A distributor of science kits sells to schools and toy shops. Children of ten and up build the kit at a table, then drive it about and fetch small things with it. The distributor needs a remote-controlled robot kit on wheels, with a gripper on a lifting arm. It orders a year's stock at a time, 30,000 kits, and keeps a kit in its catalogue for years at a fixed shelf price. The purchase price therefore has to hold, and lost pieces must be replaceable one by one.

The builder has a small screwdriver. Joints that need a press or solder may come finished. The robot runs indoors on hard, dry floors. It answers the distributor's existing infrared handset and lights up what it grips. Children hold a button down long after something has stopped moving, and they switch off with a load in the air. Neither may do harm. Cells must be out of reach without a tool, yet easy to change without unplugging anything.

| Need | Target or limit |
|---|---|
| Purchase price, without cells and handset | 15 euros |
| Size, arm level, gripper at any opening | 250 × 165 × 110 mm |
| Mass with cells | 500 g |
| Supply | AA cells, 6 V |
| Handset signal | infrared, 38 kHz |
| Payload | 100 g |
| Object width | up to 30 mm, picked up from the floor |
| Height of the held object | at least 100 mm above the floor |
| Full lift, bottom to top | within 5 s |
| Driving speed | at least 0.4 m/s |
| Power off with full load | the load stays up and held |
| Button held at the end of travel, 10 s | no damage |
| Starting and stopping with full load | no tipping |

The designer's answer:

**A hundred grams held out in front**

With the jaws shut, the fingertips stand 110 mm ahead of the lift axis. The payload there makes 0.98 N × 0.110 m = 0.11 N m, and I allow 0.03 N m for the arm itself. The lift must therefore work at 0.14 N m.

The same load throws most of the robot's weight onto the front wheels. If only a middle or rear pair were driven, it would spin just when the robot carries something. The front wheels have to pull, and steering by skidding then needs only one motor a side.

**Three wheels a side from one motor**

The 36 mm wheels need 212 rpm for 0.4 m/s. An 8-tooth pinion drives a 48/18 gear, then a 44/18 gear, then 44 teeth on the axle: 6 × 2.44 × 2.44 = 35.9 to 1. At 11,500 rpm the wheels turn at 321 rpm, or 0.60 m/s. After 30 % losses each side has 35 mN m, so the two sides push with 3.9 N.

A second 44/18 gear carries the drive past the middle axle, so both end axles are driven. This puts the axles 31 mm apart, and 36 mm wheels would overlap. More idlers would spread them, at the cost of more gears and length. Instead the end axles are splayed 15 degrees, which leaves about 7 mm between the rims. The price is scrub. At a friction of 0.3 it costs about 4.3 N × 0.3 × 0.26 = 0.3 N, which the drive can spare. The end gears are slightly conical to mesh at that angle.

The motors lie across the robot. Tail to tail they need 54 mm between the gearboxes, which have 42.6 mm, and the width would grow from 148 to 159 mm of the 165 allowed. Set 15.1 mm apart fore and aft, their 15 mm flat bodies pass each other.

**Finding room for four cells**

6 V means four AA cells. Stood upright on the floor plate they would reach 44 + 56.6 = 101 mm. With the board and its 13 mm receiver above them that is 116 mm, over the height limit. Two in line on each side need over 100 mm, more than the whole 96 mm floor plate, so the robot would grow longer. So two cells lie on each side of the lift gearbox, the upper one a step inboard of the lower. Each bay is open outward, and the board lies above.

A 1 mm steel floor would weigh 62 g, against about 16 g for 2 mm of ABS, and would use most of the mass in hand. It would also still need moulded bays. The chassis is therefore one moulding.

**One worm gearbox, used twice**

Lift and grip must both hold without power. Spur gears alone would run back. A single-start worm with a lead angle of 4.8 degrees should not, as long as its friction stays above 0.083. Greased acetal can come near that; the motor's own drag must then hold 0.14 / 3,775 = 0.04 mN m.

The worm and three 32/10 steps give 1,049 to 1, with the gears stacked on two 2 mm pins 10.5 mm apart. A 10-tooth output gear then drives a sector of a 36-tooth wheel on the arm, or of a 29-tooth wheel on the gripper's link. The arm turns at 18 degrees a second and covers its 75 degrees in 4.1 s. The same five gear mouldings serve both boxes, which saves a second set of tools. That choice follows from the price.

At its current limit the lift motor gives about 1.0 mN m. Times 3,775 that is 3.8 N m before losses, so a tenth of it would still be over twice what the arm needs. Limit switches would need wiring and could not know how wide an object is. A clutch sits in the last wheel instead: four spring arms click over 32 flutes at 0.125 N m. After losses that gives 0.34 N m at the arm, and I count on 0.27 in work, nearly twice the need.

**Fingers that stay parallel**

Simple pivoted jaws would meet a 30 mm block at an angle and touch it on an edge. Each finger instead hangs on two 22.7 mm links, and the two sector links mesh so that both sides move alike. The foam pads open to 38 mm at the tips.

At the clutch's slip each jaw presses with 0.27 / (2 × 0.0227 × 0.99) = 6 N when nearly shut. I estimate that 2 N remain after a click. Holding 0.98 N then needs a friction of 0.25, which foam should give.

The output gear loads the link's teeth with 0.27 / 0.0116 = 23 N. Over 2.7 mm of face that is about 30 MPa in ABS, so the roots are rounded to 0.45 mm. Repeated clicks would still tire ABS at that stress, so the sector links need acetal or a wider face before release.

**Plastic bearings, steel axles**

At 30,000 kits a year, injection moulds pay for every housing and gear. Housings, links and wheels are ABS, with walls mostly of 1.35 to 2 mm and draft. Gears are acetal, which slides well with a little grease. Most run in plain holes or on steel pins. Ball bearings would add cost that these loads do not call for.

The axles are 3 mm steel, cold-headed, because the end axles need a collar. Outside they run in brass eyelets. With the loaded robot on two end wheels, 2.6 N at 26 mm bends the axle's 2.4 mm groove to about 50 MPa. With a notch factor of 3 that is 150 MPa; such steel bears about 170 in endless turning.

**Leads that follow the arm**

One board carries a 38 kHz receiver, the switch, a controller and two double motor bridges. The bridges limit each wheel motor to 1.33 A and each worm motor to 0.74 A. Six wire pairs end in two-pin plugs, and the battery's plug is a larger type. The grip motor's pair arches over the lift gearbox, and the lamp's pair hangs in a loop under the arm. The wheel motors' pairs rise through an opening in the floor.

**From the gearboxes to the shell**

Axles, pinions, worms, eyelets and soldered leads come ready joined. Each wheel gearbox is built lying flat and closed by pressing its second plate onto two pegs. It is then screwed under the chassis, followed by the end axles in their brackets and the wheel motors in their holders. The arm is built and run on the table, and goes on as one. Board, cells, shell and wheels follow. To change cells, the builder undoes three screws from below and lifts the shell; the cells come out sideways by hand.

**Check against the brief**

- Price: not costed; quotes must settle the 15 euros before release. The shared gear set, plain bearings, clutches instead of switches, and self-tapping screws serve it.
- Size: met; 219 × 148 × 96 mm with the jaws shut.
- Mass: 435 g by estimate; to be weighed.
- Supply and handset signal: met; 6 V and 38 kHz. The distributor must still supply the handset's codes.
- Payload: met on torque, 0.14 N m against 0.27; the pads' hold is to be tested.
- Object width: met; 38 mm. At the lower stop, tips around a 30 mm object are 2 mm above the floor.
- Height: met; about 120 mm at the pads.
- Lift time: met by calculation; 4.1 s.
- Speed: met by calculation; 0.60 m/s.
- Power off: to be tested; it rests on the worms' friction and the motors' drag.
- Held button: to be tested; the clutches slip and the current is limited, but the sector links must change first.
- Tipping: to be tested. I estimate that it tips at 2 m/s² with full load, so the controller spreads starts and stops over 0.5 s, or 1.2 m/s². Switching off on the move skips that ramp, so the coasting stop has to be worked out too.
- Cells: met; behind three screws, with nothing to unplug.
- Light: met; a white lamp points forward between the jaws.
- Single spares: pieces come apart at screws, plugs and pegs; ready-joined ones must be stocked as sets.

Weak spots remain. A loaded robot would tip forward on a slope of about 12 degrees. Shut jaws touch the floor at 42 degrees, before the stop at 45, so thin things must be picked up slightly higher. Each clutch click can drop the arm by 3 degrees. The lowest plates clear the floor by only 3 mm, and the wheels have no tyres. Five of the six plugs are alike, so only wire colours prevent a mix-up. A motor's socket would burn out the lamp, whose plug must therefore become a different type.

design.py (build123d, millimetres) builds the pieces and their assembly, and ends with product, the parts list, where each made piece names the folder of its shop programs. Its other words: bodies: what moves as one, the first standing still; joins: how the copies of a body hold; joints: a tree, each at 0 in the pose drawn; stops: copies that meet at the end of a range; loops: pins that close a linkage; couples: gears, screws, belts and cables; rolls: how it runs on the floor; cables: drawn only; order: each copy with the way it comes from, and how far; show: about six seconds of the product at work; along: threaded on before the wire is fixed; yearly: how many are made in a year; spec: the ratings, loads, sizes and flows of such a product; drives: what moves each axis; tools: tool points with their payload. Part 1 of 3:

FILE: design.py
"""Beetle robot RB-534N: six driven wheels, a lifting arm and a gripper. x to the rear, y to the right, z up."""
from functools import cache
from math import acos, asin, atan, atan2, cos, degrees, pi, radians, sin, sqrt, tan

from build123d import *


# Moulding and screws
DRAFT, LEAST_DRAFT = 0.7, 0.55
WALL = 1.5
FLANGE = 2.0
SEAT, SEAT_D = 1.1, 6.0  # under a sunk 3 x 7 screw, which then bites two diameters deep
BOSS_D = 6.0
PILOT = {3: 2.4, 2.6: 2.1, 2.3: 1.85}
CLEAR = {3: 3.2, 2.6: 2.8, 2.3: 2.5}
HEAD = {3: (5.7, 2.5), 2.6: (4.9, 2.15), 2.3: (4.4, 1.9)}
LEAD_IN = 0.3

# Gears: 20 degree involute
MODULE, OUTPUT_MODULE = 0.5, 0.8
PRESSURE = radians(20)
THINNING, PINION_THINNING = 0.06, 0.02  # the backlash comes mostly off the wheels
SHIFT = 0.4
PINION_TEETH, WHITE_TEETH, BLUE_TEETH, STAGE_TEETH, AXLE_TEETH = 8, 48, 44, 18, 44
BIG_TEETH, SMALL_TEETH = 32, 10
ARM_TEETH, SECTOR_TEETH = 36, 29
SECTOR_ROOT_R, CLUTCH_ROOT_R = 0.45, 0.3  # these teeth bear the clutch's slip at every grip

# Flat-sided 130 motor, shaft along +z from its front face
MOTOR_D, MOTOR_FLATS, MOTOR_LENGTH = 20, 15, 25
MOTOR_NOSE, MOTOR_TAIL = (6.1, 1.7), (9.8, 2)
SHAFT_D, SHAFT_OUT = 2, 10
TERMINAL = (7.6, 1.5)

# Wheel drive, left side: x, height, distance out from the centre plane
AXLE_HEIGHT, AXLE_D, BORE = 18, 3, 3.15
SPLAY = 15
BLUE_X = MODULE * (BLUE_TEETH + STAGE_TEETH) / 2
END_GEAR = (BLUE_X + MODULE * (STAGE_TEETH + AXLE_TEETH * cos(radians(SPLAY))) / 2, 23.15)
MOTOR_REACH = MODULE * ((PINION_TEETH + WHITE_TEETH) / 2 + SHIFT)
WHITE_BEARING, MOTOR_HEIGHT = 55, 29.9
WHITE_AT = (BLUE_X * (cos(radians(WHITE_BEARING)) - 1), AXLE_HEIGHT + BLUE_X * sin(radians(WHITE_BEARING)))
MOTOR_AT = (WHITE_AT[0] + sqrt(MOTOR_REACH**2 - (WHITE_AT[1] - MOTOR_HEIGHT) ** 2), MOTOR_HEIGHT)
INNER_PLATE, OUTER_PLATE = (21.3, 23), (32.6, 34.4)
PLATE_HALF = 19.5
GREEN_FACE, BLUE_FACE, WHITE_FACE = (25, 27.2), (27.8, 29.6), (30.2, 32)
BEARING_FACE, END_FLOAT = 24.4, 0.15  # the inner plate's bosses; each gear's room to its thrust faces
GEAR_START, PINION_END = BEARING_FACE + END_FLOAT, WHITE_FACE[1] + 0.25
PINION_HUB = (3.7, 3.6)  # diameter and length
GREEN_HUB, GREEN_JOURNAL = (5.6, 29.4), (5, 20)  # diameter and end
THRUST_SHOE = (3.2, 4.4, 215, 325)  # radii and angles about the middle axle
PLATE_POSTS, POST_END, POST_PEG = [(6.5, 38.2), (13.6, 32)], OUTER_PLATE[0] - 2.2, (2.2, 2.4)
SPINDLE_START, SPINDLE_END = INNER_PLATE[0] - 0.6, {"white": OUTER_PLATE[1] - 0.2, "blue": OUTER_PLATE[1] + 0.7}
GUSSETS = (9.5, 17.7)
OUTER_SCREWS, INNER_SCREWS = [(-13.6, 37.7), (13.6, 37.7)], [(-9.5, 17.7), (17.4, 17.7)]
OUTER_DOWELS, INNER_DOWELS, DOWEL, DOWEL_HOLE = [(-5, 37.7), (5, 37.7)], [(-15.8, 17.7)], (1.9, 1.8), 2
OUTER_FLANGE, INNER_FLANGE, INNER_END = 41.2, 14.4, 21.5
HOLDER_SCREWS, HOLDER_TOP = [(20.4, -5.4), (20.4, 1.7)], 38
# End axles: distance along the axle from the middle of the orange gear
ORANGE_FACE, ORANGE_HUB = 1, -5.8
ORANGE_DIMPLES = (6.8, 3, 0.4)  # radius of their ring, diameter, depth
AXLE_COLLAR = (4.6, 0.9)
OUTER_BRACKET, INNER_BRACKET = (1.7, 3.5), (-7.8, -6)
BRACKET_HALF, OUTER_BRACKET_SCREW, INNER_BRACKET_SCREW = 5, 6.8, -12.4
AXLE_BOSS = (6.4, 4)
SKID_TIP = (12.6, 5.7, 2.6)
EYELET = (4, 6, 0.4, 4)  # DIN 7340 A: shank, flange, wall, length
CRUSH_RIBS = (6, 0.5, 0.2)  # count, width, interference on the diameter
EYELET_FACE = {"middle": OUTER_PLATE[0] + EYELET[2] - 0.1, "end": ORANGE_FACE + AXLE_COLLAR[1] + END_FLOAT + EYELET[2]}
WHEEL_D, WHEEL_DEPTH, WHEEL_WALL, COLLAR = 36, 19.4, 1.7, (11.5, 3)
MIDDLE_RIM, END_RIM, RIM_CHAMFER = 72, 47.7, 0.4
STEM_LENGTH, STEM_D, RIDGE, SET_SCREW, SET_BOSS = 10, 7, (6.2, 6), 3.1, 6.9
SET_SIZE, STEM_TURN = (2.6, 6), {"middle": 0, "end": 25}
AXLE_SEAT, GROOVE = 6.1, (2.4, 1.2)
AXLE_START = {"middle": GREEN_JOURNAL[1] + 1, "end": -9.2}
AXLE_LENGTH = {kind: rim - WHEEL_DEPTH - STEM_LENGTH + AXLE_SEAT - AXLE_START[kind] for kind, rim in (("middle", MIDDLE_RIM), ("end", END_RIM))}

# Chassis
UNDER, FLOOR = 42, 44
BOSS_TOP = 48
CHASSIS_PLAN = [(-44, 24, 2), (-35, 39.7, 3), (51.6, 44.6, 3)]
PLUG_WAY = (31.4, 36.8, -4.2, 4.2, 1)  # the wheel motors' plugs pass it
SHELL_POSTS = [(-24, -35, 58), (-24, 35, 58), (46.5, 0, 68)]
BOARD_POSTS = [(38, -9.8), (38, 9.8)]
POST_D = 8.8
LIFT_FEET, FOOT_HEIGHT = [(-31, -22.5), (-31, 22.5), (26, -3.2)], 49

# Cells, IEC LR6, in two bays; in each the upper cell lies a step inboard of the lower, so that both come out sideways
CELL_D, CELL_LENGTH, CELL_PIP = 14.3, 50.3, (5.1, 1.2)
CELL_STEP, LOWER_CELL = 10.3, (31.3, 54.5)
UPPER_CELL = (LOWER_CELL[0] - CELL_STEP, LOWER_CELL[1] + CELL_STEP)
STRIP, DIMPLE = 0.4, (1.8, 1)
PLUS_RECESS = 0.5  # behind the lips: the shortest LR6 pip, 1.0, reaches the dimple, and a flat minus end does not
CONTACT, CONTACT_CORNER, CONTACT_TAB, WIRE_EYE, WIRE_EYE_D = (8.4, 9.4), 0.6, (3, 8.4), (0, 6.9), 1.1
BARB, BARB_BITE = (1.2, 0.3), 0.1  # length and height; how far it cuts into the slot's end
LINK_SIDE = CELL_STEP + CONTACT[0]
SPRING_D, SPRING_WIRE, SPRING_FITTED, SPRING_FREE = 5, 0.5, 4.5, 7.5
BAY_FRONT = -8
BAY_REAR = BAY_FRONT + 2 * STRIP + SPRING_FITTED + CELL_LENGTH + DIMPLE[1]
BAY_SIDES, BAY_WALL, BAY_RISE = (11.8, 37.4), 1.8, 2.2  # the end walls rise so far above a cell's axis
SADDLES, BOARD_REST = (2.5, 40.5), (14, 22)

# Circuit board
BOARD_UNDER, BOARD_THICK = 78.2, 1.6
BOARD_TOP = BOARD_UNDER + BOARD_THICK
BOARD_PLAN = [(3, -22, 1.5), (42.5, -22, 1.5), (42.5, 22, 1.5), (18, 22, 1), (18, 31, 1.5), (3, 31, 1.5)]
SOCKET, SOCKET_MOUTH, SOCKET_PITCH = (7.6, 5.9, 4.8), 3.2, 7  # JST PH, side entry
BATTERY_SOCKET, BATTERY_PITCH, BATTERY_PLACE = (10.7, 5.9, 4.8), 2.5, 4  # Molex Nano-Fit, side entry
SOCKET_Y = [SOCKET_PITCH * (k - 2.5) for k in range(6)]
RECEIVER_AT, RECEIVER, RECEIVER_TOP = (20.3, 0), (7.2, 6.4), 92
SWITCH_AT, SWITCH, SWITCH_KNOB, SWITCH_TRAVEL = (29.6, 0), (6.6, 12.7, 6.4), (3, 3.9, 7), 2.2  # SS-12D10 G7
SWITCH_PITCH, SWITCH_HOLE = 4.7, 1.8
STATUS_AT = (11, 26.6)
LED_PITCH, LAMP_LEGS = 2.54, 4

# Shell
SHELL_EDGE, SHELL_WALL = 39.5, 2
SHELL_SIDE, SIDE_SPREAD, SIDE_LEAN = (-38.5, 42.5), 3.3, 3.5
SKIRT_CORNER, SKIRT_LEAN = (-47.2, 27.6), 10
SHELL_REAR = [(54.2, SHELL_EDGE), (53.4, 73), (41.5, 88.5), (39.5, 101)]
SHOULDER_Y = (27, 42)
SHOULDER = ([(-53, 38), (-44, 52), (-37.3, 62.5), (-29.5, 74), (-15, 81), (5, 84.5), (26, 87.6), (58, 92.5)],
            [(-43.4, 38), (-34.5, 51.5), (-28, 61.5), (-19.5, 72.5), (-6, 79.3), (12, 83), (30, 86), (58, 90)])
CROWN = [(-33, 78.6, 25, 72), (-26, 82.6, 27, 74.6), (-15, 86.6, 28.5, 78.2), (-3, 90.2, 29.5, 81), (14, 94, 30.5, 83.8), (29, 96.3, 31, 86.7), (44, 97.8, 32, 89.2), (58, 98.6, 32.5, 91.3)]
HOOD = [(-31, 85.5, 18.3, 80.6), (-20, 89, 16.2, 85), (-9.3, 91.5, 14.3, 88.8), (-3, 89.6, 13.2, 87.2)]
OPENING = [(-29, 19.5), (-31, 26.3), (-33, 28.5), (-60, 28.5)]
NOTCH = (24.5, 35.2, 86.2, 23)
SCOOP_FLOOR, SCOOP_FRONT = 91, 15.4
CHANNEL = (12, 17.6, 23.6, 13)
RIB_Y, RIB_END = (30.4, 34.2), 1.5
PANEL = [(-40, 62.5), (-27.5, 61.3), (-19, 59.8, 0), (-11, 67.5, 20), (17, 73.3), (17.6, 95), (-40, 95)]
PANEL_Y, PANEL_DEPTH = 36.6, 0.8
SIDE_PAD = [(27.8, SHELL_EDGE - 3), (53.4, SHELL_EDGE - 3), (51.8, 74.2), (28.6, 84)]
SCOOP_PANEL = (16.2, 38.6, 4.7, 0.6)
CELL_RIBS = (20, 37)

# Worm gearbox, the same in lift and gripper: heights above the worm's plane
PIN_D, PIN_BORE = 2, 2.12
PIN_SPACING = MODULE * (BIG_TEETH + SMALL_TEETH) / 2
WORM_PITCH_D, WORM_LENGTH = 6, 9
WORM_REACH = WORM_PITCH_D / 2 + MODULE * (BIG_TEETH / 2 - SHIFT)
WORM_OUT, WORM_HUB = 9.6, (4.2, 2.5)
TIP_ROOM = MODULE * (BIG_TEETH / 2 + 1 - SHIFT) + 0.4  # what a 32-tooth wheel needs about its pin
BROWN_FACE, GREY_FACE, STEP, GREY_START = 1.5, 2.2, 2.6, 2
BROWN_END, GREY_END = GREY_START + STEP - 0.1, 2 * STEP - 0.1
GREY_DIMPLES = (5, 2.4, 0.5)  # radius of their ring, diameter, depth
CLUTCH_FACE, CLUTCH_PAD, CLUTCH_RIM = (7.2, 10.5), (46, 74), 6.2
CLUTCH_HUB_D, FLUTES, CLUTCH_RAMP, CLUTCH_BITE = 8.4, 32, 42, 0.3
CLUTCH_ARMS, CLUTCH_ARM = 4, (4.6, 0.8, 1.1)  # inner radius, thickness at tip and root
GEAR_ROOM, GEAR_WALL, OUTPUT_END = 11.5, 13, 19.6
JOURNAL_D, JOURNAL_PLAY, OUTPUT_FLANGE_D = 10.3, 0.15, 12.2
PIN_FOOT, SHORT_PIN_FOOT = -7.9, -4.7
MOTOR_ROOM = MOTOR_FLATS / 2 + 0.15

# Lift: rearward, up and leftward from its axis
LIFT_AXIS = (-48.5, 0, 67)
LIFT_RANGE = (-45, 30)
LIFT_SEAM, LID_FACE = -2, -11.2
CASE_FACE, LID_SEAT, WASHER_SEAT = LIFT_SEAM + GEAR_WALL, LID_FACE + 0.5, LID_FACE + 3.6
DRUM_R, DISC_R = 14.5, 15.5
LIFT_OUTPUT = (OUTPUT_MODULE * ((ARM_TEETH + SMALL_TEETH) / 2 + SHIFT), 0)
LIFT_BROWN = (LIFT_OUTPUT[0] + PIN_SPACING, 0)
LIFT_MOTOR = (LIFT_BROWN[0] + WORM_OUT, -WORM_REACH)
LIFT_PLAN = [(-DRUM_R, DRUM_R, DRUM_R), (-DRUM_R, -DRUM_R, DRUM_R), (20, -DRUM_R, 3), (36.5, -22.6, 3), (67.8, -22.6, 3), (67.8, 1, 3), (44, 1, 2), (34.5, DRUM_R, 4)]
LID_PANEL = ((4.5, 5.2), 9.6, 0.4)
LIFT_SCREWS = [(15, 13), (12.5, -12.4), (58, 3)]
SPIGOT_D, SPIGOT_NOSE_D = 8.8, 6
STOP_R, STOP_D, STOP_RIB = 10.2, 4.4, 2
DISC = (17.9, 19.5)
ARM_POST, ARM_HALF, ARM_SLOT, ARM_R = (-23.5, 18.7), 7.4, 3.1, 5
ARM_PEG_D, TONGUE = 4, (5.4, 4.6, 6.6)

# Gripper: rearward, rightward and up from the lift axis
GRIP_SEAM, GRIP_UNDER, GRIP_TOP = -2.5, -11.5, 7.7
SECTOR_PIVOT, LINK_PIVOT = (-40.5, OUTPUT_MODULE * SECTOR_TEETH / 2), (-57.3, 6.5)
LINK, LINK_ANGLE = 22.7, 50
OUTPUT_BEARING, BROWN_BEARING = -30.4, 119
OUTPUT_REACH = OUTPUT_MODULE * ((SECTOR_TEETH + SMALL_TEETH) / 2 + SHIFT)
GRIP_OUTPUT = (SECTOR_PIVOT[0] + OUTPUT_REACH * cos(radians(OUTPUT_BEARING)), SECTOR_PIVOT[1] + OUTPUT_REACH * sin(radians(OUTPUT_BEARING)))
GRIP_BROWN = (GRIP_OUTPUT[0] + PIN_SPACING * cos(radians(BROWN_BEARING)), GRIP_OUTPUT[1] + PIN_SPACING * sin(radians(BROWN_BEARING)))
GRIP_MOTOR = (GRIP_BROWN[0] + WORM_OUT, GRIP_BROWN[1] + WORM_REACH)
GRIP_WALL = 1.35
GRIP_PLAN = [(-16.5, -13.3, 2), (-16.5, 23.5, 1.6), (-43, 23.5, 8), (-50, 6, 8), (-50, -13.3, 8)]
HOUSING = (-20, 4.3, 11.9, 35.7, 11)
HOUSING_RIBS, HOUSING_RINGS = (-17.6, 3, 5), (-2.4, 2.2, 3)
DUCT = (-44.2, -34.6, -29, GRIP_SEAM + 0.3, 7.4)
DECK_SCREWS = [(-45.3, 0), (ARM_POST[0], -9)]
DECK_SPIGOT = (4.7, GRIP_TOP - 2)
EAR_SCREWS = [(-32, -15.8), (-3.4, 37.6)]
GRIP_DOWELS = [(-40, -10.6), (-22, 36.6)]
LOWER_BAR, DECK, UPPER_BAR = (8, 10.8), (11.05, 14.15), (14.4, 17.2)
BAR_WIDTH, BAR_END_D, EYE_D, PIVOT_D, PIVOT_PLAY = 5.6, 7, 7.4, 4.6, 0.15
PIVOT_SOCKET = 1
GRIP_STOP_R, GRIP_STOP_D = 9.8, 3.2
DECK_REAR = -19.2
RING_D, CONE_TOP = 20.8, (12, 22.1)
COVER_POST, COVER = (-23, 10.3), (22.6, 25)
COVER_PLAN = [(-18.3, 14.9, 4.5), (-42, 13.9, 60), (-61.5, 8.6, 2.5)]
LAMP_AT, LAMP_HOOD, HOOD_RIBS = (-61.2, 13.6), (7.8, -67.3), (0, 48, 132, 180, 228, 312)
FINGER_PAD, FINGER_FACE, FINGER_HEIGHT = (-76.5, -101.7), 16.5, 8
SPONGE, TOE_IN = 2, 0.5  # the tips meet first, and the sponges squeeze 1 mm before the links butt
GRIP_RANGE = (round(degrees(asin(sin(radians(LINK_ANGLE)) - (FINGER_FACE - SPONGE - TOE_IN) / LINK)) - LINK_ANGLE, 1), 30)
FINGER_RIBS = (-79, 3, 7)


# ---------------------------------------------------------------- sketches and drafted features

def polar(r, angle, about=(0, 0)):
    return about[0] + r * cos(radians(angle)), about[1] + r * sin(radians(angle))


def bearing(a, b):
    return degrees(atan2(b[1] - a[1], b[0] - a[0]))


def both_sides(half):
    """A plan that is symmetric about y = 0, from its corners on +y."""
    return [*half, *((c[0], -c[1], *c[2:]) for c in reversed(half))]


def box(x0, x1, y0, y1, r=0):
    return [(x0, y0, r), (x1, y0, r), (x1, y1, r), (x0, y1, r)]


def strip(a, b, width, round_ends=False):
    """The corners of a bar from a to b."""
    way, r = bearing(a, b), width / 2
    reach = r * round_ends
    return [(*polar(r, way + turn, polar(out, way, end)), reach) for end, out, turn in ((a, -reach, 90), (a, -reach, -90), (b, reach, -90), (b, reach, 90))]


def outline(corners, inset=0.0, z=0.0):
    """A flat sketch through corners (x, y) or (x, y, radius), moved in by inset."""
    points = [Vector(c[0], c[1], z) for c in corners]
    hand = 1 if sum(a.cross(b).Z for a, b in zip(points, points[1:] + points[:1])) > 0 else -1
    turns = []
    for k, c in enumerate(corners):
        come, go = (points[k] - points[k - 1]).normalized(), (points[(k + 1) % len(points)] - points[k]).normalized()
        turn = atan2(come.cross(go).Z, come.dot(go)) * hand
        inward = Vector(-(come + go).Y, (come + go).X).normalized() * hand
        corner = points[k] + inward * (inset / cos(turn / 2))
        r = max(c[2] - inset * (1 if turn > 0 else -1), 0.05) if len(c) > 2 and c[2] else 0
        leg, bulge = r * tan(abs(turn) / 2), r * (1 / cos(turn / 2) - 1) * (1 if turn > 0 else -1)
        turns.append((corner - come * leg, corner + inward * bulge, corner + go * leg, r))
    edges = []
    for (start, middle, end, r), following in zip(turns, turns[1:] + turns[:1]):
        if r:
            edges.append(Edge.make_three_point_arc(start, middle, end))
        if (following[0] - end).length > 1e-6:
            edges.append(Edge.make_line(end, following[0]))
    return Face(Wire(edges))


def lofted(sketches, ruled=True):
    return Solid.make_loft([s.outer_wire() for s in sketches], ruled)


def prism(corners, z0, z1, draft=DRAFT, inset=0.0, on=Plane.XY):
    """An outline drawn from z0 to z1, narrowing toward z1 by the draft."""
    start = outline(corners, inset, z0)
    if not draft:
        return on * Solid.extrude(start, (0, 0, z1 - z0))
    return on * lofted([start, outline(corners, inset + abs(z1 - z0) * tan(radians(draft)), z1)])


def pin(at, d, z0, z1, draft=DRAFT, end_d=None, on=Plane.XY):
    """A round boss or hole from z0 to z1, narrowing toward z1 by the draft or to end_d."""
    length, base = abs(z1 - z0), Plane((at[0], at[1], z0), x_dir=(1, 0, 0), z_dir=(0, 0, z1 - z0))
    end_d = d - 2 * length * tan(radians(draft)) if end_d is None else end_d
    return on * (Solid.make_cylinder(d / 2, length, base) if end_d == d else Solid.make_cone(d / 2, end_d / 2, length, base))


def hole(at, d, z0, z1, draft=0.0, on=Plane.XY, lead=LEAD_IN):
    """A hole with a lead-in at its mouth z0."""
    way = 1 if z1 > z0 else -1
    profile = [(0, z0), (d / 2 + lead, z0), (d / 2, z0 + way * lead), (d / 2 - abs(z1 - z0) * tan(radians(draft)), z1), (0, z1)]
    return on * (Pos(*at) * turned(profile))


def peg(at, d, z0, z1):
    """A dowel from z0, with a lead-in at its end z1."""
    way = 1 if z1 > z0 else -1
    return Pos(*at) * turned([(0, z0), (d / 2, z0), (d / 2, z1 - way * LEAD_IN), (d / 2 - LEAD_IN, z1), (0, z1)])


def turned(profile, angle=360):
    """A profile of (r, z) or (r, z, radius) revolved about z."""
    return Solid.revolve(Plane.XZ * outline(profile), angle, Axis.Z)


def arc_band(r0, r1, a0, a1, z0, z1, at=(0, 0)):
    return Pos(*at) * Rot(0, 0, a0) * turned(box(r0, r1, z0, z1), a1 - a0)


def grow(*features):
    add(list(features))


def cut(*features):
    add(list(features), mode=Mode.SUBTRACT)


ALONG_X = Plane((0, 0, 0), x_dir=(0, 1, 0), z_dir=(1, 0, 0))  # sketch in (y, z), drawn along x
ALONG_Y = Plane.XZ  # sketch in (x, z), drawn along -y


# ---------------------------------------------------------------- gear teeth

def toothed(count, module, shift=0.0, z=0.0, phase=0.0, sector=None, pressure=PRESSURE, thinning=None, root_r=0.0):
    """Involute teeth, one centred on phase; sector (from, to) keeps only those between two angles; root_r rounds their roots."""
    pitch_r, thinning = module * count / 2, thinning or (PINION_THINNING if count <= SMALL_TEETH else THINNING)
    base, root = pitch_r * cos(pressure), pitch_r + module * (shift - 1.25)
    tip = pitch_r + module * (shift + (0.9 if count < SMALL_TEETH else 1))
    involute = lambda a: tan(a) - a
    half = lambda r: degrees((module * (pi / 2 + 2 * shift * tan(pressure)) - thinning) / (2 * pitch_r) + involute(pressure) - involute(acos(min(base / r, 1))))
    foot = max(base, root) if count < 20 else root
    spot = lambda r, a: Vector(*polar(r, a), z)
    middles = [phase + 360 * k / count for k in range(-count, 2 * count)]
    middles = [a for a in middles if sector[0] <= a <= sector[1]] if sector else middles[count:2 * count]
    edges = []
    for a in middles:
        flank = [root, foot, (foot + tip) / 2, tip]
        rise, fall = ([spot(r, a + side * half(r)) for r in flank] for side in (-1, 1))
        radial = foot > root + 0.02
        tooth = [Edge.make_three_point_arc(rise[radial], *rise[2:]), Edge.make_line(rise[3], fall[3]), Edge.make_three_point_arc(fall[3], fall[2], fall[radial])]
        edges += [Edge.make_line(*rise[:2]), *tooth, Edge.make_line(fall[1], fall[0])] if radial else tooth
        if sector and a == middles[-1]:
            edges.append(Edge.make_three_point_arc(fall[0], spot(root, (a + middles[0]) / 2 + 180), spot(root, middles[0] - half(root))))
        else:
            edges.append(Edge.make_line(fall[0], spot(root, a + 360 / count - half(root))))
    face = Face(Wire(edges))
    roots = [v for v in face.vertices() if Vector(v.X, v.Y).length < root + 0.01]
    return face.fillet_2d(root_r, roots) if root_r else face


def teeth(count, z0, z1, shift=0.0, module=MODULE, **more):
    extrude(toothed(count, module, shift, z0, **more), amount=z1 - z0, dir=(0, 0, 1))


def meshed(phase, count, way, other):
    """Where a gear of other teeth has a tooth, if it lies in direction way from one of count teeth with a tooth at phase."""
    return way + 180 + 180 / other - (phase - way) * count / other


# ---------------------------------------------------------------- wheel drives (x, height, outward)

O = (0, 0)
AXLE = (0, AXLE_HEIGHT)
BLUE_PINS = [(side * BLUE_X, AXLE_HEIGHT) for side in (-1, 1)]
FLANGE_UNDER = UNDER - FLANGE
UP_THE_PLATE = Plane((0, 0, 0), x_dir=(1, 0, 0), z_dir=(0, -1, 0))  # sketch in (x, outward), drawn downward


def flange_holes(places, dowels=()):
    """For the screws, and for the chassis's dowels."""
    return [pin(at, d, -UNDER - 1, 1 - FLANGE_UNDER, 0, on=UP_THE_PLATE) for d, spots in ((CLEAR[3], places), (DOWEL_HOLE, dowels)) for at in spots]


def screw_seat(at, way, z0, z1):
    """The recess for a screw's head in a flange, between heights z0 and z1; it is open toward way, where the mould leaves."""
    (x, y), r = at, SEAT_D / 2
    corners = [(x - r, y - way * r, r - 0.05), (x + r, y - way * r, r - 0.05), (x + r + 0.1, y + way * 6), (x - r - 0.1, y + way * 6)]
    floor = Axis((x, z0, y), (1, 0, 0))
    return prism(corners, -z0, -z1, 0, on=UP_THE_PLATE).rotate(floor, way * LEAST_DRAFT * (1 if z1 > z0 else -1))


def flange_seats(places, way):
    return [screw_seat(at, way, UNDER - SEAT, FLANGE_UNDER - 0.5) for at in places]


def gusset(x, face, reach, foot):
    """A rib from a plate's face up to its flange."""
    way = 1 if reach > face else -1
    root = face - 0.1 * way
    side = prism([(foot, root), (FLANGE_UNDER + 0.5, root), (FLANGE_UNDER + 0.5, reach), (foot, face + 0.4 * way)], x - 1, x + 1, 0, on=ALONG_X)
    return side & prism(box(x - 0.65, x + 0.65, foot - 1, UNDER), root, reach)


def axle_boss(face, back, seat):
    """The boss round an axle, with the seat of its eyelet, which crushes ribs as it is pressed in."""
    (d, length), (count, width, bite) = AXLE_BOSS, CRUSH_RIBS
    grow(pin(AXLE, d, back, back + length))
    cut(pin(AXLE, EYELET[0] + 0.02, face, back + length, 0), pin(AXLE, EYELET[1] + 0.2, face, seat, 0))
    reach = (EYELET[0] - bite) / 2
    rib = prism([(reach + 0.15, seat + 0.1), (reach, seat + 0.7), (reach, back + length), (reach + 0.3, back + length), (reach + 0.3, seat + 0.1)], -width / 2, width / 2, 0, on=ALONG_Y)
    grow(*(Pos(*AXLE) * Rot(0, 0, 360 * k / count) * rib for k in range(count)))


def thrust_shoe():
    """It reaches in under the middle axle, between the blue gears, and takes the green gear's outward thrust."""
    (inner, outer, start, end), root, tip = THRUST_SHOE, OUTER_PLATE[0], GREEN_FACE[1] + END_FLOAT
    lean = (root - tip) * tan(radians(DRAFT))
    ring = Pos(*AXLE) * turned([(inner, root), (outer - 0.05, root), (outer - 0.05 - lean, tip), (inner + lean, tip)])
    return ring & prism([AXLE, *(polar(3 * outer, angle, AXLE) for angle in (start, end))], root, tip)


@cache
def make_outer_plate():
    face, back = OUTER_PLATE
    plate = [(-PLATE_HALF, UNDER), (-PLATE_HALF, 13.6, 4), (PLATE_HALF, 13.6, 4), (PLATE_HALF, UNDER)]
    with BuildPart() as part:
        grow(prism(plate, face, back, 0))
        grow(*(prism(box(side * PLATE_HALF, side * (PLATE_HALF - 1.2), *span), face, POST_END, 0) for side, span in ((-1, (17.6, 24.4)), (-1, (37, UNDER)), (1, (17.6, UNDER)))))
        grow(prism(box(-PLATE_HALF, PLATE_HALF, FLANGE_UNDER, UNDER), back, OUTER_FLANGE, LEAST_DRAFT))
        grow(*(gusset(side * x, back, 39, 24) for side in (-1, 1) for x in GUSSETS), pin(AXLE, 8, back, back + 1.6))
        grow(thrust_shoe(), *(pin(at, POST_PEG[0] + 2, face, POST_END, 0) for at in PLATE_POSTS))
        axle_boss(face, back, EYELET_FACE["middle"])
        cut(*(hole(at, POST_PEG[0] - 0.04, POST_END, POST_END + POST_PEG[1] + 0.3) for at in PLATE_POSTS))
        cut(*(hole(at, BORE, face, back, lead=0.4) for at in (*BLUE_PINS, WHITE_AT)), *flange_holes(OUTER_SCREWS, OUTER_DOWELS), *flange_seats(OUTER_SCREWS, 1))
    return part.part


@cache
def make_inner_plate():
    """It lies flat while the gears are stood in its bosses; the outer plate is then pressed down on its posts."""
    back, face = INNER_PLATE
    plate = [(-PLATE_HALF, UNDER), (-PLATE_HALF, 1.2, 1.8), (-4, 13, 4), (4, 13, 4), (PLATE_HALF, 1.2, 1.8), (PLATE_HALF, 33), (INNER_END, 37), (INNER_END, UNDER)]
    with BuildPart() as part:
        grow(prism(plate, back, face, 0))
        grow(*(prism(box(x0, x1, FLANGE_UNDER, UNDER), back, INNER_FLANGE, LEAST_DRAFT) for x0, x1 in ((-PLATE_HALF, -1), (12.5, INNER_END))))
        grow(*(pin(at, d, face, BEARING_FACE, 0) for at, d in ((AXLE, 7.8), (WHITE_AT, 6), *((at, 7) for at in BLUE_PINS))))
        grow(*(pin(at, 3.6, face, POST_END) for at in PLATE_POSTS), *(peg(at, POST_PEG[0], POST_END, POST_END + POST_PEG[1]) for at in PLATE_POSTS))
        grow(prism(box(0.1 - PLATE_HALF, 1.6 - PLATE_HALF, 38.5, UNDER - 0.1), face, POST_END))
        cut(hole(AXLE, GREEN_JOURNAL[0] + 0.2, BEARING_FACE, back), *(hole(at, BORE, BEARING_FACE, back) for at in BLUE_PINS), hole(WHITE_AT, BORE, BEARING_FACE, back, lead=0.15))
        cut(hole(MOTOR_AT, MOTOR_NOSE[0] + 0.1, back, face), *flange_holes(INNER_SCREWS, INNER_DOWELS), *flange_seats(INNER_SCREWS, -1))
    return part.part


def bracket_plate():
    return [(-BRACKET_HALF, UNDER), (-BRACKET_HALF, 28), (-3.6, AXLE_HEIGHT - 3.8, 3.2), (3.6, AXLE_HEIGHT - 3.8, 3.2), (BRACKET_HALF, 28), (BRACKET_HALF, UNDER)]


BRACKET_BOSS = 35.8


def bracket_pilot():
    return [hole((0, OUTER_BRACKET_SCREW), PILOT[3], -UNDER, -BRACKET_BOSS + 0.5, on=UP_THE_PLATE)]


@cache
def make_outer_bracket():
    face, back = OUTER_BRACKET
    end = OUTER_BRACKET_SCREW + BOSS_D / 2
    with BuildPart() as part:
        grow(prism(bracket_plate(), face, back, 0), prism(box(-BRACKET_HALF, BRACKET_HALF, FLANGE_UNDER, UNDER), back, end, LEAST_DRAFT))
        grow(prism(box(-2.7, 2.7, BRACKET_BOSS, UNDER - 1, 0.6), back, end, LEAST_DRAFT))
        grow(*(gusset(side * 4.2, back, 8, 24) for side in (-1, 1)))
        axle_boss(face, back, EYELET_FACE["end"])
        cut(*bracket_pilot())
    return part.part


def inner_bracket(skid):
    """skid: the side of x to which its leg points, or 0 for none."""
    back, face = INNER_BRACKET
    with BuildPart() as part:
        grow(prism(bracket_plate(), back, face, 0), pin(AXLE, BOSS_D, back, back - 1.2, 0))
        if skid:
            grow(prism(strip(AXLE, (skid * SKID_TIP[0], SKID_TIP[1]), 2 * SKID_TIP[2], True), face, face - 2.6, 0))
        grow(prism(box(-BRACKET_HALF, BRACKET_HALF, FLANGE_UNDER, UNDER), back, INNER_BRACKET_SCREW - HEAD[3][0] / 2, LEAST_DRAFT, -0.04))
        grow(*(gusset(side * 4.2, back, INNER_BRACKET_SCREW - 2, 25) for side in (-1, 1)))
        cut(hole(AXLE, BORE, face, back - 1.2), *flange_holes([(0, INNER_BRACKET_SCREW)]), *flange_seats([(0, INNER_BRACKET_SCREW)], -1))
    return part.part


@cache
def make_left_skid():
    return inner_bracket(-1)


@cache
def make_right_skid():
    with BuildPart() as part:
        add(make_left_skid())
        mirror(about=Plane.YZ, mode=Mode.REPLACE)
    return part.part


@cache
def make_rear_bracket():
    return inner_bracket(0)


HOLDER_SIDE = MOTOR_AT[0] + MOTOR_ROOM
HOLDER_BACK = MOTOR_LENGTH - INNER_PLATE[0] + 0.15
HOLDER_FLOOR = MOTOR_AT[1] - MOTOR_D / 2 - 0.1
HOLDER_PLAN = (0.5, 24.4, -9.4, HOLDER_BACK + 1.9)


@cache
def make_motor_holder():
    x0, x1, y0, y1 = HOLDER_PLAN
    with BuildPart() as part:
        grow(prism(box(x0, HOLDER_SIDE + 1.9, y0, y1), HOLDER_TOP, HOLDER_FLOOR - WALL, LEAST_DRAFT), prism(box(HOLDER_SIDE, x1, y0, y1), HOLDER_TOP - FLANGE, HOLDER_TOP, 0))
        cut(prism(box(-5, HOLDER_SIDE, -15, HOLDER_BACK), HOLDER_FLOOR, HOLDER_TOP, -LEAST_DRAFT))
        saddle = MOTOR_TAIL[0] / 2 + 0.1
        cut(prism([(MOTOR_AT[0] + side * (saddle + lean), z, r) for side, lean, z, r in ((-1, 0.3, UNDER, 0), (-1, 0, MOTOR_AT[1] - saddle, 4.8), (1, 0, MOTOR_AT[1] - saddle, 4.8), (1, 0.3, UNDER, 0))], 0, -10, 0, on=ALONG_Y))
        cut(*(pin(at, CLEAR[3], HOLDER_TOP - FLANGE, HOLDER_TOP, 0) for at in HOLDER_SCREWS), *(pin(at, SEAT_D, HOLDER_TOP - FLANGE, HOLDER_TOP - SEAT, 0) for at in HOLDER_SCREWS))
    return part.part


@cache
def make_pinion():
    """It is pressed on until the motor's shaft meets the floor of its bore. The tooth gaps run on through the hub, so that no shoulder meets the white gear's tips."""
    d, start = PINION_HUB[0], WHITE_FACE[0] - PINION_HUB[1]
    with BuildPart() as part:
        teeth(PINION_TEETH, start, PINION_END, SHIFT)
        cut(turned(box(d / 2, d, start, WHITE_FACE[0])))
        cut(hole(O, SHAFT_D - 0.05, start, INNER_PLATE[0] + SHAFT_OUT))
    return part.part


def spindle(collar, web, end):
    """A gear's own spindle, which runs in both plates; collar is the radius that bears on the inner one, and four ribs bear on the outer."""
    start, shoulder, r, nose = SPINDLE_START, OUTER_PLATE[0] - END_FLOAT, AXLE_D / 2, 0.5
    step = [(collar, GEAR_START)] if collar > r else []
    grow(turned([(0, start), (r - LEAD_IN, start), (r, start + LEAD_IN), (r, GEAR_START), *step, (collar + 0.06, web), (r + 0.1, web), (r + 0.1, shoulder), (r, shoulder), (r, end - nose), (r - nose, end), (0, end)]))
    grow(*(prism(box(-a, a, -b, b), web, shoulder, 0) for a, b in ((2.4, 0.55), (0.55, 2.4))))


@cache
def make_white_gear():
    with BuildPart() as part:
        teeth(WHITE_TEETH, *WHITE_FACE)
        teeth(STAGE_TEETH, BLUE_FACE[0], WHITE_FACE[0])
        cut(pin(O, 6, BLUE_FACE[0], WHITE_FACE[0], 1))
        spindle(2.05, WHITE_FACE[0], SPINDLE_END["white"])
    return part.part


@cache
def make_blue_gear():
    with BuildPart() as part:
        teeth(BLUE_TEETH, *BLUE_FACE)
        teeth(STAGE_TEETH, GEAR_START, BLUE_FACE[0])
        cut(pin(O, 5.6, GEAR_START, BLUE_FACE[0], 1))
        spindle(AXLE_D / 2, BLUE_FACE[0], SPINDLE_END["blue"])
    return part.part


@cache
def make_green_gear():
    """The axle is pressed in to the floor of the bore; the closed end is the inner journal."""
    d, end = GREEN_JOURNAL
    with BuildPart() as part:
        teeth(AXLE_TEETH, *GREEN_FACE)
        grow(pin(O, GREEN_HUB[0], GREEN_FACE[1], GREEN_HUB[1], 0), pin(O, d + 2, GREEN_FACE[0], GEAR_START, 0), peg(O, d, GEAR_START, end))
        cut(hole(O, AXLE_D - 0.06, GREEN_HUB[1], AXLE_START["middle"]))
    return part.part


@cache
def make_orange_gear():
    """Conical involute teeth: the profile shift grows across the face, so that it meshes at the axle's splay."""
    shift, pressure = ORANGE_FACE * tan(radians(SPLAY)) / MODULE, atan(tan(PRESSURE) * cos(radians(SPLAY)))
    ring, d, deep = ORANGE_DIMPLES
    with BuildPart() as part:
        loft([toothed(AXLE_TEETH, MODULE, side * shift - 0.1, side * ORANGE_FACE, pressure=pressure) for side in (-1, 1)], ruled=True)
        grow(pin(O, 7.4, -ORANGE_FACE, ORANGE_HUB, end_d=5.6))
        cut(hole(O, AXLE_D - 0.06, ORANGE_FACE, ORANGE_HUB, lead=0.15))
        cut(*(pin(polar(ring, 60 * k), d, ORANGE_FACE, ORANGE_FACE - deep, 0) for k in range(6)))
    return part.part


def groove_middle(kind):
    return AXLE_LENGTH[kind] - AXLE_SEAT + SET_SCREW


def axle_profile(kind):
    """An end axle has a collar: the orange gear is pressed up to it, and it bears on the eyelet."""
    r, length, (d, thick), seat = AXLE_D / 2, AXLE_LENGTH[kind], AXLE_COLLAR, ORANGE_FACE - AXLE_START[kind]
    collar = [(r, seat), (d / 2 - 0.2, seat), (d / 2, seat + 0.2), (d / 2, seat + thick - 0.2), (d / 2 - 0.2, seat + thick), (r, seat + thick)] if kind == "end" else []
    return [(0, 0), (r - LEAD_IN, 0), (r, LEAD_IN), *collar, (r, length - LEAD_IN), (r - LEAD_IN, length), (0, length)]


def axle(kind):
    groove = groove_middle(kind)
    with BuildPart() as part:
        grow(turned(axle_profile(kind)))
        cut(turned(box(GROOVE[0] / 2, AXLE_D, groove - GROOVE[1] / 2, groove + GROOVE[1] / 2)))
    return part.part


@cache
def make_middle_axle():
    return axle("middle")


@cache
def make_end_axle():
    return axle("end")


SET_AT = (0, SET_SCREW - STEM_LENGTH)


def stem_cores():
    """The set screw's pilot and the pocket beside it, in the ridge of a wheel's stem."""
    return [hole(SET_AT, PILOT[SET_SIZE[0]], -SET_BOSS, -1, on=UP_THE_PLATE), prism(box(-2, 2, AXLE_SEAT - STEM_LENGTH + 0.1, -1.1), -RIDGE[1] - 0.3, -2.7, 1, on=UP_THE_PLATE)]


@cache
def make_wheel():
    """A cup on a stem, which takes the axle from -z and its set screw from +y."""
    r, centre = WHEEL_D / 2, WHEEL_DEPTH + 1
    collar_r, collar = COLLAR[0] / 2, COLLAR[1]
    on_ball = lambda radius, x: (x, centre - sqrt(radius**2 - x**2))
    at_rim = lambda radius: (sqrt(radius**2 - (1 + RIM_CHAMFER) ** 2), WHEEL_DEPTH - RIM_CHAMFER)
    inside, well = r - WHEEL_WALL, collar_r - WALL
    with BuildPart() as part:
        with BuildSketch(Plane.XZ):
            with BuildLine():
                Polyline(on_ball(inside, well), (well - 0.1, WALL), (0, WALL), (0, 0), (collar_r - 0.3, 0), (collar_r - 0.05, 0.3), on_ball(r, collar_r))
                RadiusArc(on_ball(r, collar_r), at_rim(r), -r)
                Polyline(at_rim(r), (r - RIM_CHAMFER, WHEEL_DEPTH), (inside + 0.3, WHEEL_DEPTH), at_rim(inside))
                RadiusArc(at_rim(inside), on_ball(inside, well), inside)
            make_face()
        revolve(axis=Axis.Z)
        width, top = RIDGE
        nose = [(-width / 2, 0.1 - STEM_LENGTH, width / 2 - 0.1), (width / 2, 0.1 - STEM_LENGTH, width / 2 - 0.1), (width / 2, 5), (-width / 2, 5)]
        ridge = prism(box(-width / 2, width / 2, 0, top), 0, -STEM_LENGTH, LEAST_DRAFT, -0.1) + prism(box(-width / 2, width / 2, well + 0.2, top), collar + 1, 0, 0, -0.1)
        grow(pin(O, STEM_D + 0.1, 0, -STEM_LENGTH, LEAST_DRAFT), ridge & prism(nose, 1, -top - 1, 0, -0.15, UP_THE_PLATE), pin(SET_AT, 2 * SET_SIZE[0], 0.5 - top, -SET_BOSS, 0, on=UP_THE_PLATE))
        cut(hole(O, AXLE_D + 0.15, -STEM_LENGTH, AXLE_SEAT - STEM_LENGTH), pin(O, 3.4, WALL, AXLE_SEAT - STEM_LENGTH + 1.2, 1), *stem_cores())
    return part.part


# ---------------------------------------------------------------- worm gearbox gears (z from the worm's plane)

LEAD_ANGLE = atan(MODULE / WORM_PITCH_D)


def worm_bore():
    """Blind: the worm is pressed on until the motor's shaft meets the floor."""
    return hole(O, SHAFT_D - 0.05, -WORM_LENGTH / 2 - WORM_HUB[1], SHAFT_OUT - WORM_OUT)


def worm_core():
    return pin(O, SHAFT_D, WORM_LENGTH / 2, SHAFT_OUT - WORM_OUT + 1.2)


@cache
def make_worm():
    """Single start, right-handed; a gap is centred on +x at z = 0."""
    lead, r = pi * MODULE, WORM_PITCH_D / 2
    tip, root = r + MODULE, r - 1.2 * MODULE
    half = lambda radius: lead / 4 + (radius - r) * tan(PRESSURE)
    gap = Plane.XZ * outline([(root, -half(root)), (tip + 0.1, -half(tip + 0.1)), (tip + 0.1, half(tip + 0.1)), (root, half(root))])
    one_turn = Solid.sweep(gap, Wire([Edge.make_helix(lead, lead, r)]), is_frenet=True)
    with BuildPart() as part:
        grow(Rot(0, 0, 45) * pin(O, 2 * tip, -WORM_LENGTH / 2, WORM_LENGTH / 2, 0))
        for k in range(-4, 4):
            cut(Pos(0, 0, k * lead) * one_turn)
        grow(pin(O, WORM_HUB[0], -WORM_LENGTH / 2, -WORM_LENGTH / 2 - WORM_HUB[1], 0))
        cut(worm_bore(), worm_core())
    return part.part


@cache
def make_brown_gear():
    lean = BROWN_FACE * tan(LEAD_ANGLE)  # each flank follows the helix on one side of the parting and runs straight on the other
    twist = degrees(lean / (MODULE * BIG_TEETH))
    with BuildPart() as part:
        loft([toothed(BIG_TEETH, MODULE, -SHIFT, side * BROWN_FACE, side * twist, thinning=THINNING + abs(side) * lean) for side in (-1, 0, 1)], ruled=True)
        teeth(SMALL_TEETH, BROWN_FACE, BROWN_END, SHIFT)
        cut(hole(O, PIN_BORE, -BROWN_FACE, GREY_START + STEP))
    return part.part


@cache
def make_grey_gear():
    ring, d, deep = GREY_DIMPLES
    with BuildPart() as part:
        teeth(BIG_TEETH, 0, GREY_FACE, -SHIFT)
        teeth(SMALL_TEETH, GREY_FACE, GREY_END, SHIFT)
        cut(hole(O, PIN_BORE, 0, 2 * STEP), *(pin(polar(ring, 60 * k), d, 0, deep, 0) for k in range(6)))
    return part.part


def wedge(tip, back):
    """A vee on +x that points inward to radius tip; its flanks are the clutch's ramps."""
    half = (back - tip) / tan(radians(CLUTCH_RAMP))
    return [(tip, -0.04), (back, -0.04 - half), (back, 0.04 + half), (tip, 0.04)]


@cache
def make_clutch_gear():
    """Four pads centre it on the output gear's hub. The teeth of four spring arms sit in the hub's flutes, which have no lands between them,
    and click over at the ends of travel. The arms are so short that their teeth lift straight out, and slip at the same torque both ways."""
    z0, z1 = CLUTCH_FACE
    hub, (inner, tip, root), end = CLUTCH_HUB_D / 2, CLUTCH_ARM, CLUTCH_PAD[0] + 1
    with BuildSketch(Plane.XY.offset(z0)) as arm:
        with BuildLine():
            ThreePointArc(polar(inner, -7), polar(inner, end / 2), polar(inner, end))
            Line(polar(inner, end), polar(inner + root, end))
            ThreePointArc(polar(inner + root, end), polar(inner + (tip + root) / 2, (end - 7) / 2), polar(inner + tip, -7))
            Line(polar(inner + tip, -7), polar(inner, -7))
        make_face()
    tooth = prism(wedge(hub - CLUTCH_BITE, inner + 0.1), z0, z1, 0) & prism(box(0, CLUTCH_RIM, -0.53, 0.53), z0, z1, 0)
    with BuildPart() as part:
        teeth(BIG_TEETH, z0, z1, -SHIFT, root_r=CLUTCH_ROOT_R)
        cut(pin(O, 2 * CLUTCH_RIM, z0, z1, 0))
        for turn in (Rot(0, 0, 360 * k / CLUTCH_ARMS) for k in range(CLUTCH_ARMS)):
            extrude(turn * arm.sketch, amount=z1 - z0, dir=(0, 0, 1))
            grow(turn * arc_band(hub + 0.04, CLUTCH_RIM + 0.2, *CLUTCH_PAD, z0, z1), turn * tooth)
    return part.part


@cache
def make_output_gear():
    flange, hub = CLUTCH_FACE[1] + 0.1, CLUTCH_HUB_D / 2
    with BuildPart() as part:
        grow(pin(O, CLUTCH_HUB_D, CLUTCH_FACE[0], flange, 0))
        cut(*(Rot(0, 0, 360 * k / FLUTES) * prism(wedge(hub - CLUTCH_BITE - 0.01, hub + 0.01), CLUTCH_FACE[0], flange, 0) for k in range(FLUTES)))
        grow(pin(O, OUTPUT_FLANGE_D, flange, GEAR_ROOM - 0.1, 0), pin(O, JOURNAL_D, GEAR_ROOM - 0.1, GEAR_WALL + 0.1, 0))
        teeth(SMALL_TEETH, GEAR_WALL + 0.1, OUTPUT_END, SHIFT, OUTPUT_MODULE)
        cut(hole(O, PIN_BORE, CLUTCH_FACE[0], PIN_FOOT + 20.2), pin(O, 3.6, OUTPUT_END, PIN_FOOT + 21.4, 1))
    return part.part


# ---------------------------------------------------------------- lift gearbox and arm link (rearward, up, leftward)

def pin_seat(at, floor, top, foot, wheel=None):
    """A boss on a case's floor with a blind hole for a gear pin. wheel: the axis of a gear that passes the boss, and how far down the boss is relieved for it."""
    boss = pin(at, PIN_D + 2.3, top, floor, -DRAFT)
    grow(boss - pin(wheel[0], 2 * TIP_ROOM, wheel[1], top, -DRAFT) if wheel else boss)
    cut(hole(at, PIN_D + 0.02, top, foot))


def pilot(at, d, z0, z1):
    """A deep, drafted hole for a screw of diameter d."""
    return hole(at, PILOT[d] + 0.05, z0, z1, LEAST_DRAFT)


def lug(at, toward, d, z0, z1):
    """A screw boss outside a wall, tied to it."""
    wall = polar(d / 2 + 0.4, toward, at)
    return pin(at, d, z0, z1) + prism(strip(at, wall, d - 1), z0, z1)


def motor_room(front, seam):
    """The room of a motor that lies along +x behind front, with its flats parallel to the seam."""
    axis = (front[1], seam)
    can = pin(axis, MOTOR_D + 0.2, front[0] - 0.1, front[0] + MOTOR_LENGTH + 0.1, 0, on=ALONG_X)
    can &= prism(box(front[0] - 1, front[0] + 30, front[1] - 12, front[1] + 12), seam - MOTOR_ROOM, seam + MOTOR_ROOM, 0)
    nose = pin(axis, MOTOR_NOSE[0] + 0.1, front[0] - 3, front[0], 0, on=ALONG_X)
    tail = pin(axis, MOTOR_TAIL[0] + 0.2, front[0] + MOTOR_LENGTH, front[0] + MOTOR_LENGTH + MOTOR_TAIL[1] + 0.2, 0, on=ALONG_X)
    return can, nose, tail


def wire_slot(front, seam, side):
    """The notch in one half of a case, behind the motor's solder tags."""
    x, y = front[0] + MOTOR_LENGTH, front[1] + TERMINAL[0]
    return prism(box(x - 0.2, x + 6, y - 2.1, y + 2.1), seam, seam + side * 2, 0)


def lift_half(face):
    """What the case and its lid share: a tray from the seam to face, with screw bosses and the motor's cradle."""
    way = 1 if face > LIFT_SEAM else -1
    floor = face - way * WALL
    x, y = LIFT_MOTOR
    grow(lofted([outline(LIFT_PLAN, 0, LIFT_SEAM), outline(LIFT_PLAN, 0.16, face - way * 0.7), outline(LIFT_PLAN, 0.8, face)]))
    grow(*(prism(strip(polar(DRUM_R - 1, angle), polar(DRUM_R + 0.4, angle), 2.4), LIFT_SEAM, face - way * 1.8) for angle in range(96, 265, 14)))
    end = face - 1.6 if way > 0 else LID_SEAT
    grow(*(pin(at, BOSS_D, LIFT_SEAM, end) for at in LIFT_SCREWS[:2]), lug(LIFT_SCREWS[2], -90, BOSS_D, LIFT_SEAM, end))
    cut(prism(LIFT_PLAN, LIFT_SEAM, floor, inset=WALL).cut(*(pin(at, BOSS_D - 0.4, LIFT_SEAM, floor, -DRAFT) for at in LIFT_SCREWS)))
    for x0, x1, y1 in ((x - 1.4, x - 0.12, y + 4.6), (x + 9, x + 10.3, 0.2), (x + MOTOR_LENGTH + 0.12, x + MOTOR_LENGTH + 1.4, 0.2)):
        grow(prism(box(x0, x1, -21.6, y1), floor, LIFT_SEAM, LEAST_DRAFT))
    cut(*motor_room(LIFT_MOTOR, LIFT_SEAM))
    cut(wire_slot(LIFT_MOTOR, LIFT_SEAM, way))


FOOT = FOOT_HEIGHT - LIFT_AXIS[2]

def lift_feet(side):
    """Screw places (rearward, leftward) of the feet on one half."""
    return [(x - LIFT_AXIS[0], -y) for x, y in LIFT_FEET if y * side < 0]


def foot_holes(side):
    return [pin(at, CLEAR[3], -FOOT + 1, -FOOT - FLANGE - 1, 0, on=UP_THE_PLATE) for at in lift_feet(side)]


def foot_seats(side):
    return [screw_seat(at, side, FOOT + SEAT, FOOT + FLANGE + 0.4) for at in lift_feet(side)]


def front_foot(side):
    x, z = lift_feet(side)[0]
    taper = (abs(z - LIFT_SEAM) - 2) * tan(radians(0.52))
    grow(prism(box(x - 4.6, x + 4.6, FOOT - taper, FOOT + FLANGE + taper), LIFT_SEAM, z + side * 3.4, 0.52))
    grow(prism(box(x - 4, x + 4, FOOT + 1, -DRUM_R + 0.4), LIFT_SEAM, LIFT_SEAM + side * 3, 0))
    grow(prism(box(x + 2.2, x + 4.5, FOOT + 1, -DRUM_R + 0.4), LIFT_SEAM, CASE_FACE - 0.8 if side > 0 else LID_FACE + 0.8, LEAST_DRAFT))


LIFT_DOWELS = [polar(DRUM_R - 2.3, 180), (40.2, 3.2)]


@cache
def make_lift_case():
    floor = CASE_FACE - WALL
    with BuildPart() as part:
        lift_half(CASE_FACE)
        front_foot(1)
        x, z = lift_feet(1)[1]
        grow(prism(box(LIFT_PLAN[4][0] - 0.8, x + 4.2, FOOT, FOOT + FLANGE), LIFT_SEAM, z + 3.6, LEAST_DRAFT))
        grow(pin(O, SPIGOT_D + 3.4, floor, floor - 3, 0), pin(polar(STOP_R, 180), STOP_D, CASE_FACE, CASE_FACE + 3, 0))
        guard = pin(LIFT_OUTPUT, 14.8, CASE_FACE - 0.5, DISC[0] + 0.6) - pin(LIFT_OUTPUT, 11.6, DISC[0] + 0.6, CASE_FACE - 0.5)
        grow(guard - pin(O, 2 * DISC_R + 1.2, CASE_FACE - 1, DISC[1], -DRAFT))
        grow(*(pin(at, 3.6, LIFT_SEAM, floor, -DRAFT) for at in LIFT_DOWELS))
        pin_seat(LIFT_BROWN, floor, LIFT_SEAM + GREY_START + 3 * STEP, LIFT_SEAM + PIN_FOOT + 20.1, (LIFT_OUTPUT, floor))
        cut(pin(polar(STOP_R, 180), 2, CASE_FACE + 3, CASE_FACE), *foot_seats(1))
        cut(hole(O, SPIGOT_D + 0.26, CASE_FACE, floor - 3, LEAST_DRAFT), hole(LIFT_OUTPUT, JOURNAL_D + JOURNAL_PLAY, floor, CASE_FACE))
        cut(*(pilot(at, 2.6, LIFT_SEAM, floor - 1.4) for at in LIFT_SCREWS), *(hole(at, 1.9, LIFT_SEAM, LIFT_SEAM + 3) for at in LIFT_DOWELS), *foot_holes(1))
    return part.part


@cache
def make_lift_lid():
    floor = LID_FACE + WALL
    with BuildPart() as part:
        lift_half(LID_FACE)
        front_foot(-1)
        grow(pin(O, 12.4, floor, WASHER_SEAT + 2.4))
        grow(*(pin(at, 3.6, LIFT_SEAM, floor, -DRAFT) for at in LIFT_DOWELS), *(pin(at, 1.8, LIFT_SEAM, LIFT_SEAM + 2.4, end_d=1.6) for at in LIFT_DOWELS))
        pin_seat(LIFT_BROWN, floor, LIFT_SEAM - BROWN_FACE - 0.1, LIFT_SEAM + PIN_FOOT - 0.1)
        pin_seat(LIFT_OUTPUT, floor, LIFT_SEAM + GREY_START - 0.1, LIFT_SEAM + PIN_FOOT - 0.1, (LIFT_BROWN, LIFT_SEAM - BROWN_FACE - 0.5))
        cut(pin(LID_PANEL[0], LID_PANEL[1], LID_FACE, LID_FACE + LID_PANEL[2], 30))
        cut(pin(O, 9.6, LID_FACE, WASHER_SEAT), hole(O, SPIGOT_NOSE_D + 0.2, WASHER_SEAT + 2.4, WASHER_SEAT))
        cut(*(pin(at, CLEAR[2.6], LID_SEAT, LIFT_SEAM, -LEAST_DRAFT) for at in LIFT_SCREWS), *(pin(at, HEAD[2.6][0] + 0.8, LID_FACE - 1, LID_SEAT, 0) for at in LIFT_SCREWS))
        cut(*(prism(box(LIFT_MOTOR[0] + 12, LIFT_MOTOR[0] + 22, y - 0.9, y + 0.9, 0.5), LID_FACE, floor, 0) for y in (LIFT_MOTOR[1] - 3, LIFT_MOTOR[1] + 3)), *foot_holes(-1), *foot_seats(-1))
    return part.part


ARM_PEGS = (ARM_HALF + 4, -ARM_HALF - 4.4)


@cache
def make_arm_link():
    x, z = ARM_POST
    skirt = CASE_FACE + 0.25
    plan = [(13, DISC[0] + 0.2), (13, z + ARM_R - 1.2, 1), (x - ARM_R, z + ARM_R, ARM_R - 0.15), (x - ARM_R, z - ARM_R, ARM_R - 0.15), (-12.7, z - ARM_R), (-12.7, DISC[0] + 0.2)]
    with BuildPart() as part:
        grow(turned([(0, DISC[0]), (DISC_R, DISC[0]), (DISC_R, z), (DISC_R - 0.8, DISC[1]), (0, DISC[1])]))
        grow(Rot(0, 0, 62) * turned([(DISC_R - 1.4, DISC[0]), (DISC_R, DISC[0]), (DISC_R - 0.1, skirt), (DISC_R - 1.3, skirt)], 228))
        cut(*(prism(strip(polar(DISC_R - 0.35, angle), polar(DISC_R + 1, angle), 0.8), DISC[0], skirt, -DRAFT) for angle in (*range(82, 139, 14), *range(222, 279, 14))))
        sector = lofted([toothed(ARM_TEETH, OUTPUT_MODULE, shift, at, sector=(-61, 51)) for shift, at in ((-0.2, skirt + 1), (0, DISC[0]))])
        grow((sector & arc_band(11, 16, -71, 63, skirt, z)) - pin(O, 24, skirt, DISC[0]))
        for way in (1, -1):
            rib = prism(plan, -way * ARM_SLOT, -way * ARM_HALF, 0, on=UP_THE_PLATE)
            middle = way * (ARM_SLOT + ARM_HALF) / 2
            rib &= prism(box(-40, 20, way * ARM_SLOT, way * ARM_HALF), z, z + 6) + prism(box(-40, 20, way * ARM_SLOT, way * ARM_HALF), z, z - 6)
            groove = [(14, z + ARM_R - 2.1), (x - 1, z + ARM_R - 0.9), (x - 4, z + 0.4), (x - 6, z + 0.4), (x - 6, z + 7), (14, z + 7)]
            grow(rib - prism(groove, -middle - 0.5, -middle + 0.5, 0, on=UP_THE_PLATE))
        grow(prism(box(-15.2, 14.4, -ARM_SLOT - 0.3, ARM_SLOT + 0.3), z, DISC[1] + 1.6, 0))
        grow(pin(ARM_POST, 5.6, -ARM_SLOT - 0.3, ARM_SLOT + 0.3, 0, on=UP_THE_PLATE))
        grow(*(pin(ARM_POST, ARM_PEG_D, -way * (ARM_HALF - 0.3), -end, 0, on=UP_THE_PLATE) for way, end in zip((1, -1), ARM_PEGS)))
        width, thick, end = TONGUE
        grow(prism(box(x - width / 2, x + width / 2, -thick / 2, thick / 2), z, end, LEAST_DRAFT, -0.08))
        cut(prism(strip((x, -DECK_SCREWS[1][1]), (x, 0), CLEAR[3], True), -5, 5, 0, on=UP_THE_PLATE))
        nose = WASHER_SEAT + 2.55
        grow(turned([(0, DISC[0]), (6.2, DISC[0]), (6.1, skirt - 0.1), (SPIGOT_D / 2, skirt - 0.1), (SPIGOT_D / 2, skirt - 3.1), (SPIGOT_D / 2 - 0.2, nose),
                     (SPIGOT_NOSE_D / 2, nose), (SPIGOT_NOSE_D / 2, WASHER_SEAT + 0.15), (SPIGOT_NOSE_D / 2 - LEAD_IN, WASHER_SEAT - 0.15), (0, WASHER_SEAT - 0.15)]))
        cut(pin(O, 6.2, DISC[1] + 1.6, 1), pilot(O, 3, WASHER_SEAT - 0.15, -0.4))
        clear = degrees(asin((STOP_D + STOP_RIB - 0.1) / 2 / STOP_R))
        for angle in (180 + LIFT_RANGE[0] - clear, 180 + LIFT_RANGE[1] + clear):
            grow(prism(strip(polar(5.8, angle), polar(DISC_R - 1, angle), STOP_RIB), DISC[0], skirt + 0.3, LEAST_DRAFT))
    return part.part


# ---------------------------------------------------------------- gripper (rearward, rightward, up)

POST_PLAN = (ARM_POST[0], -ARM_POST[1])


def vault(y0, y1, top, r, inset=0.0, lean=1.2):
    """A rounded section of the motor housing, from the seam to top."""
    way = 1 if top > GRIP_SEAM else -1
    slope = (abs(top - GRIP_SEAM)) * tan(radians(lean))
    foot = GRIP_SEAM - way * inset
    return [(y0, foot), (y1, foot), (y1 - slope, top, r[1]), (y0 + slope, top, r[0])]
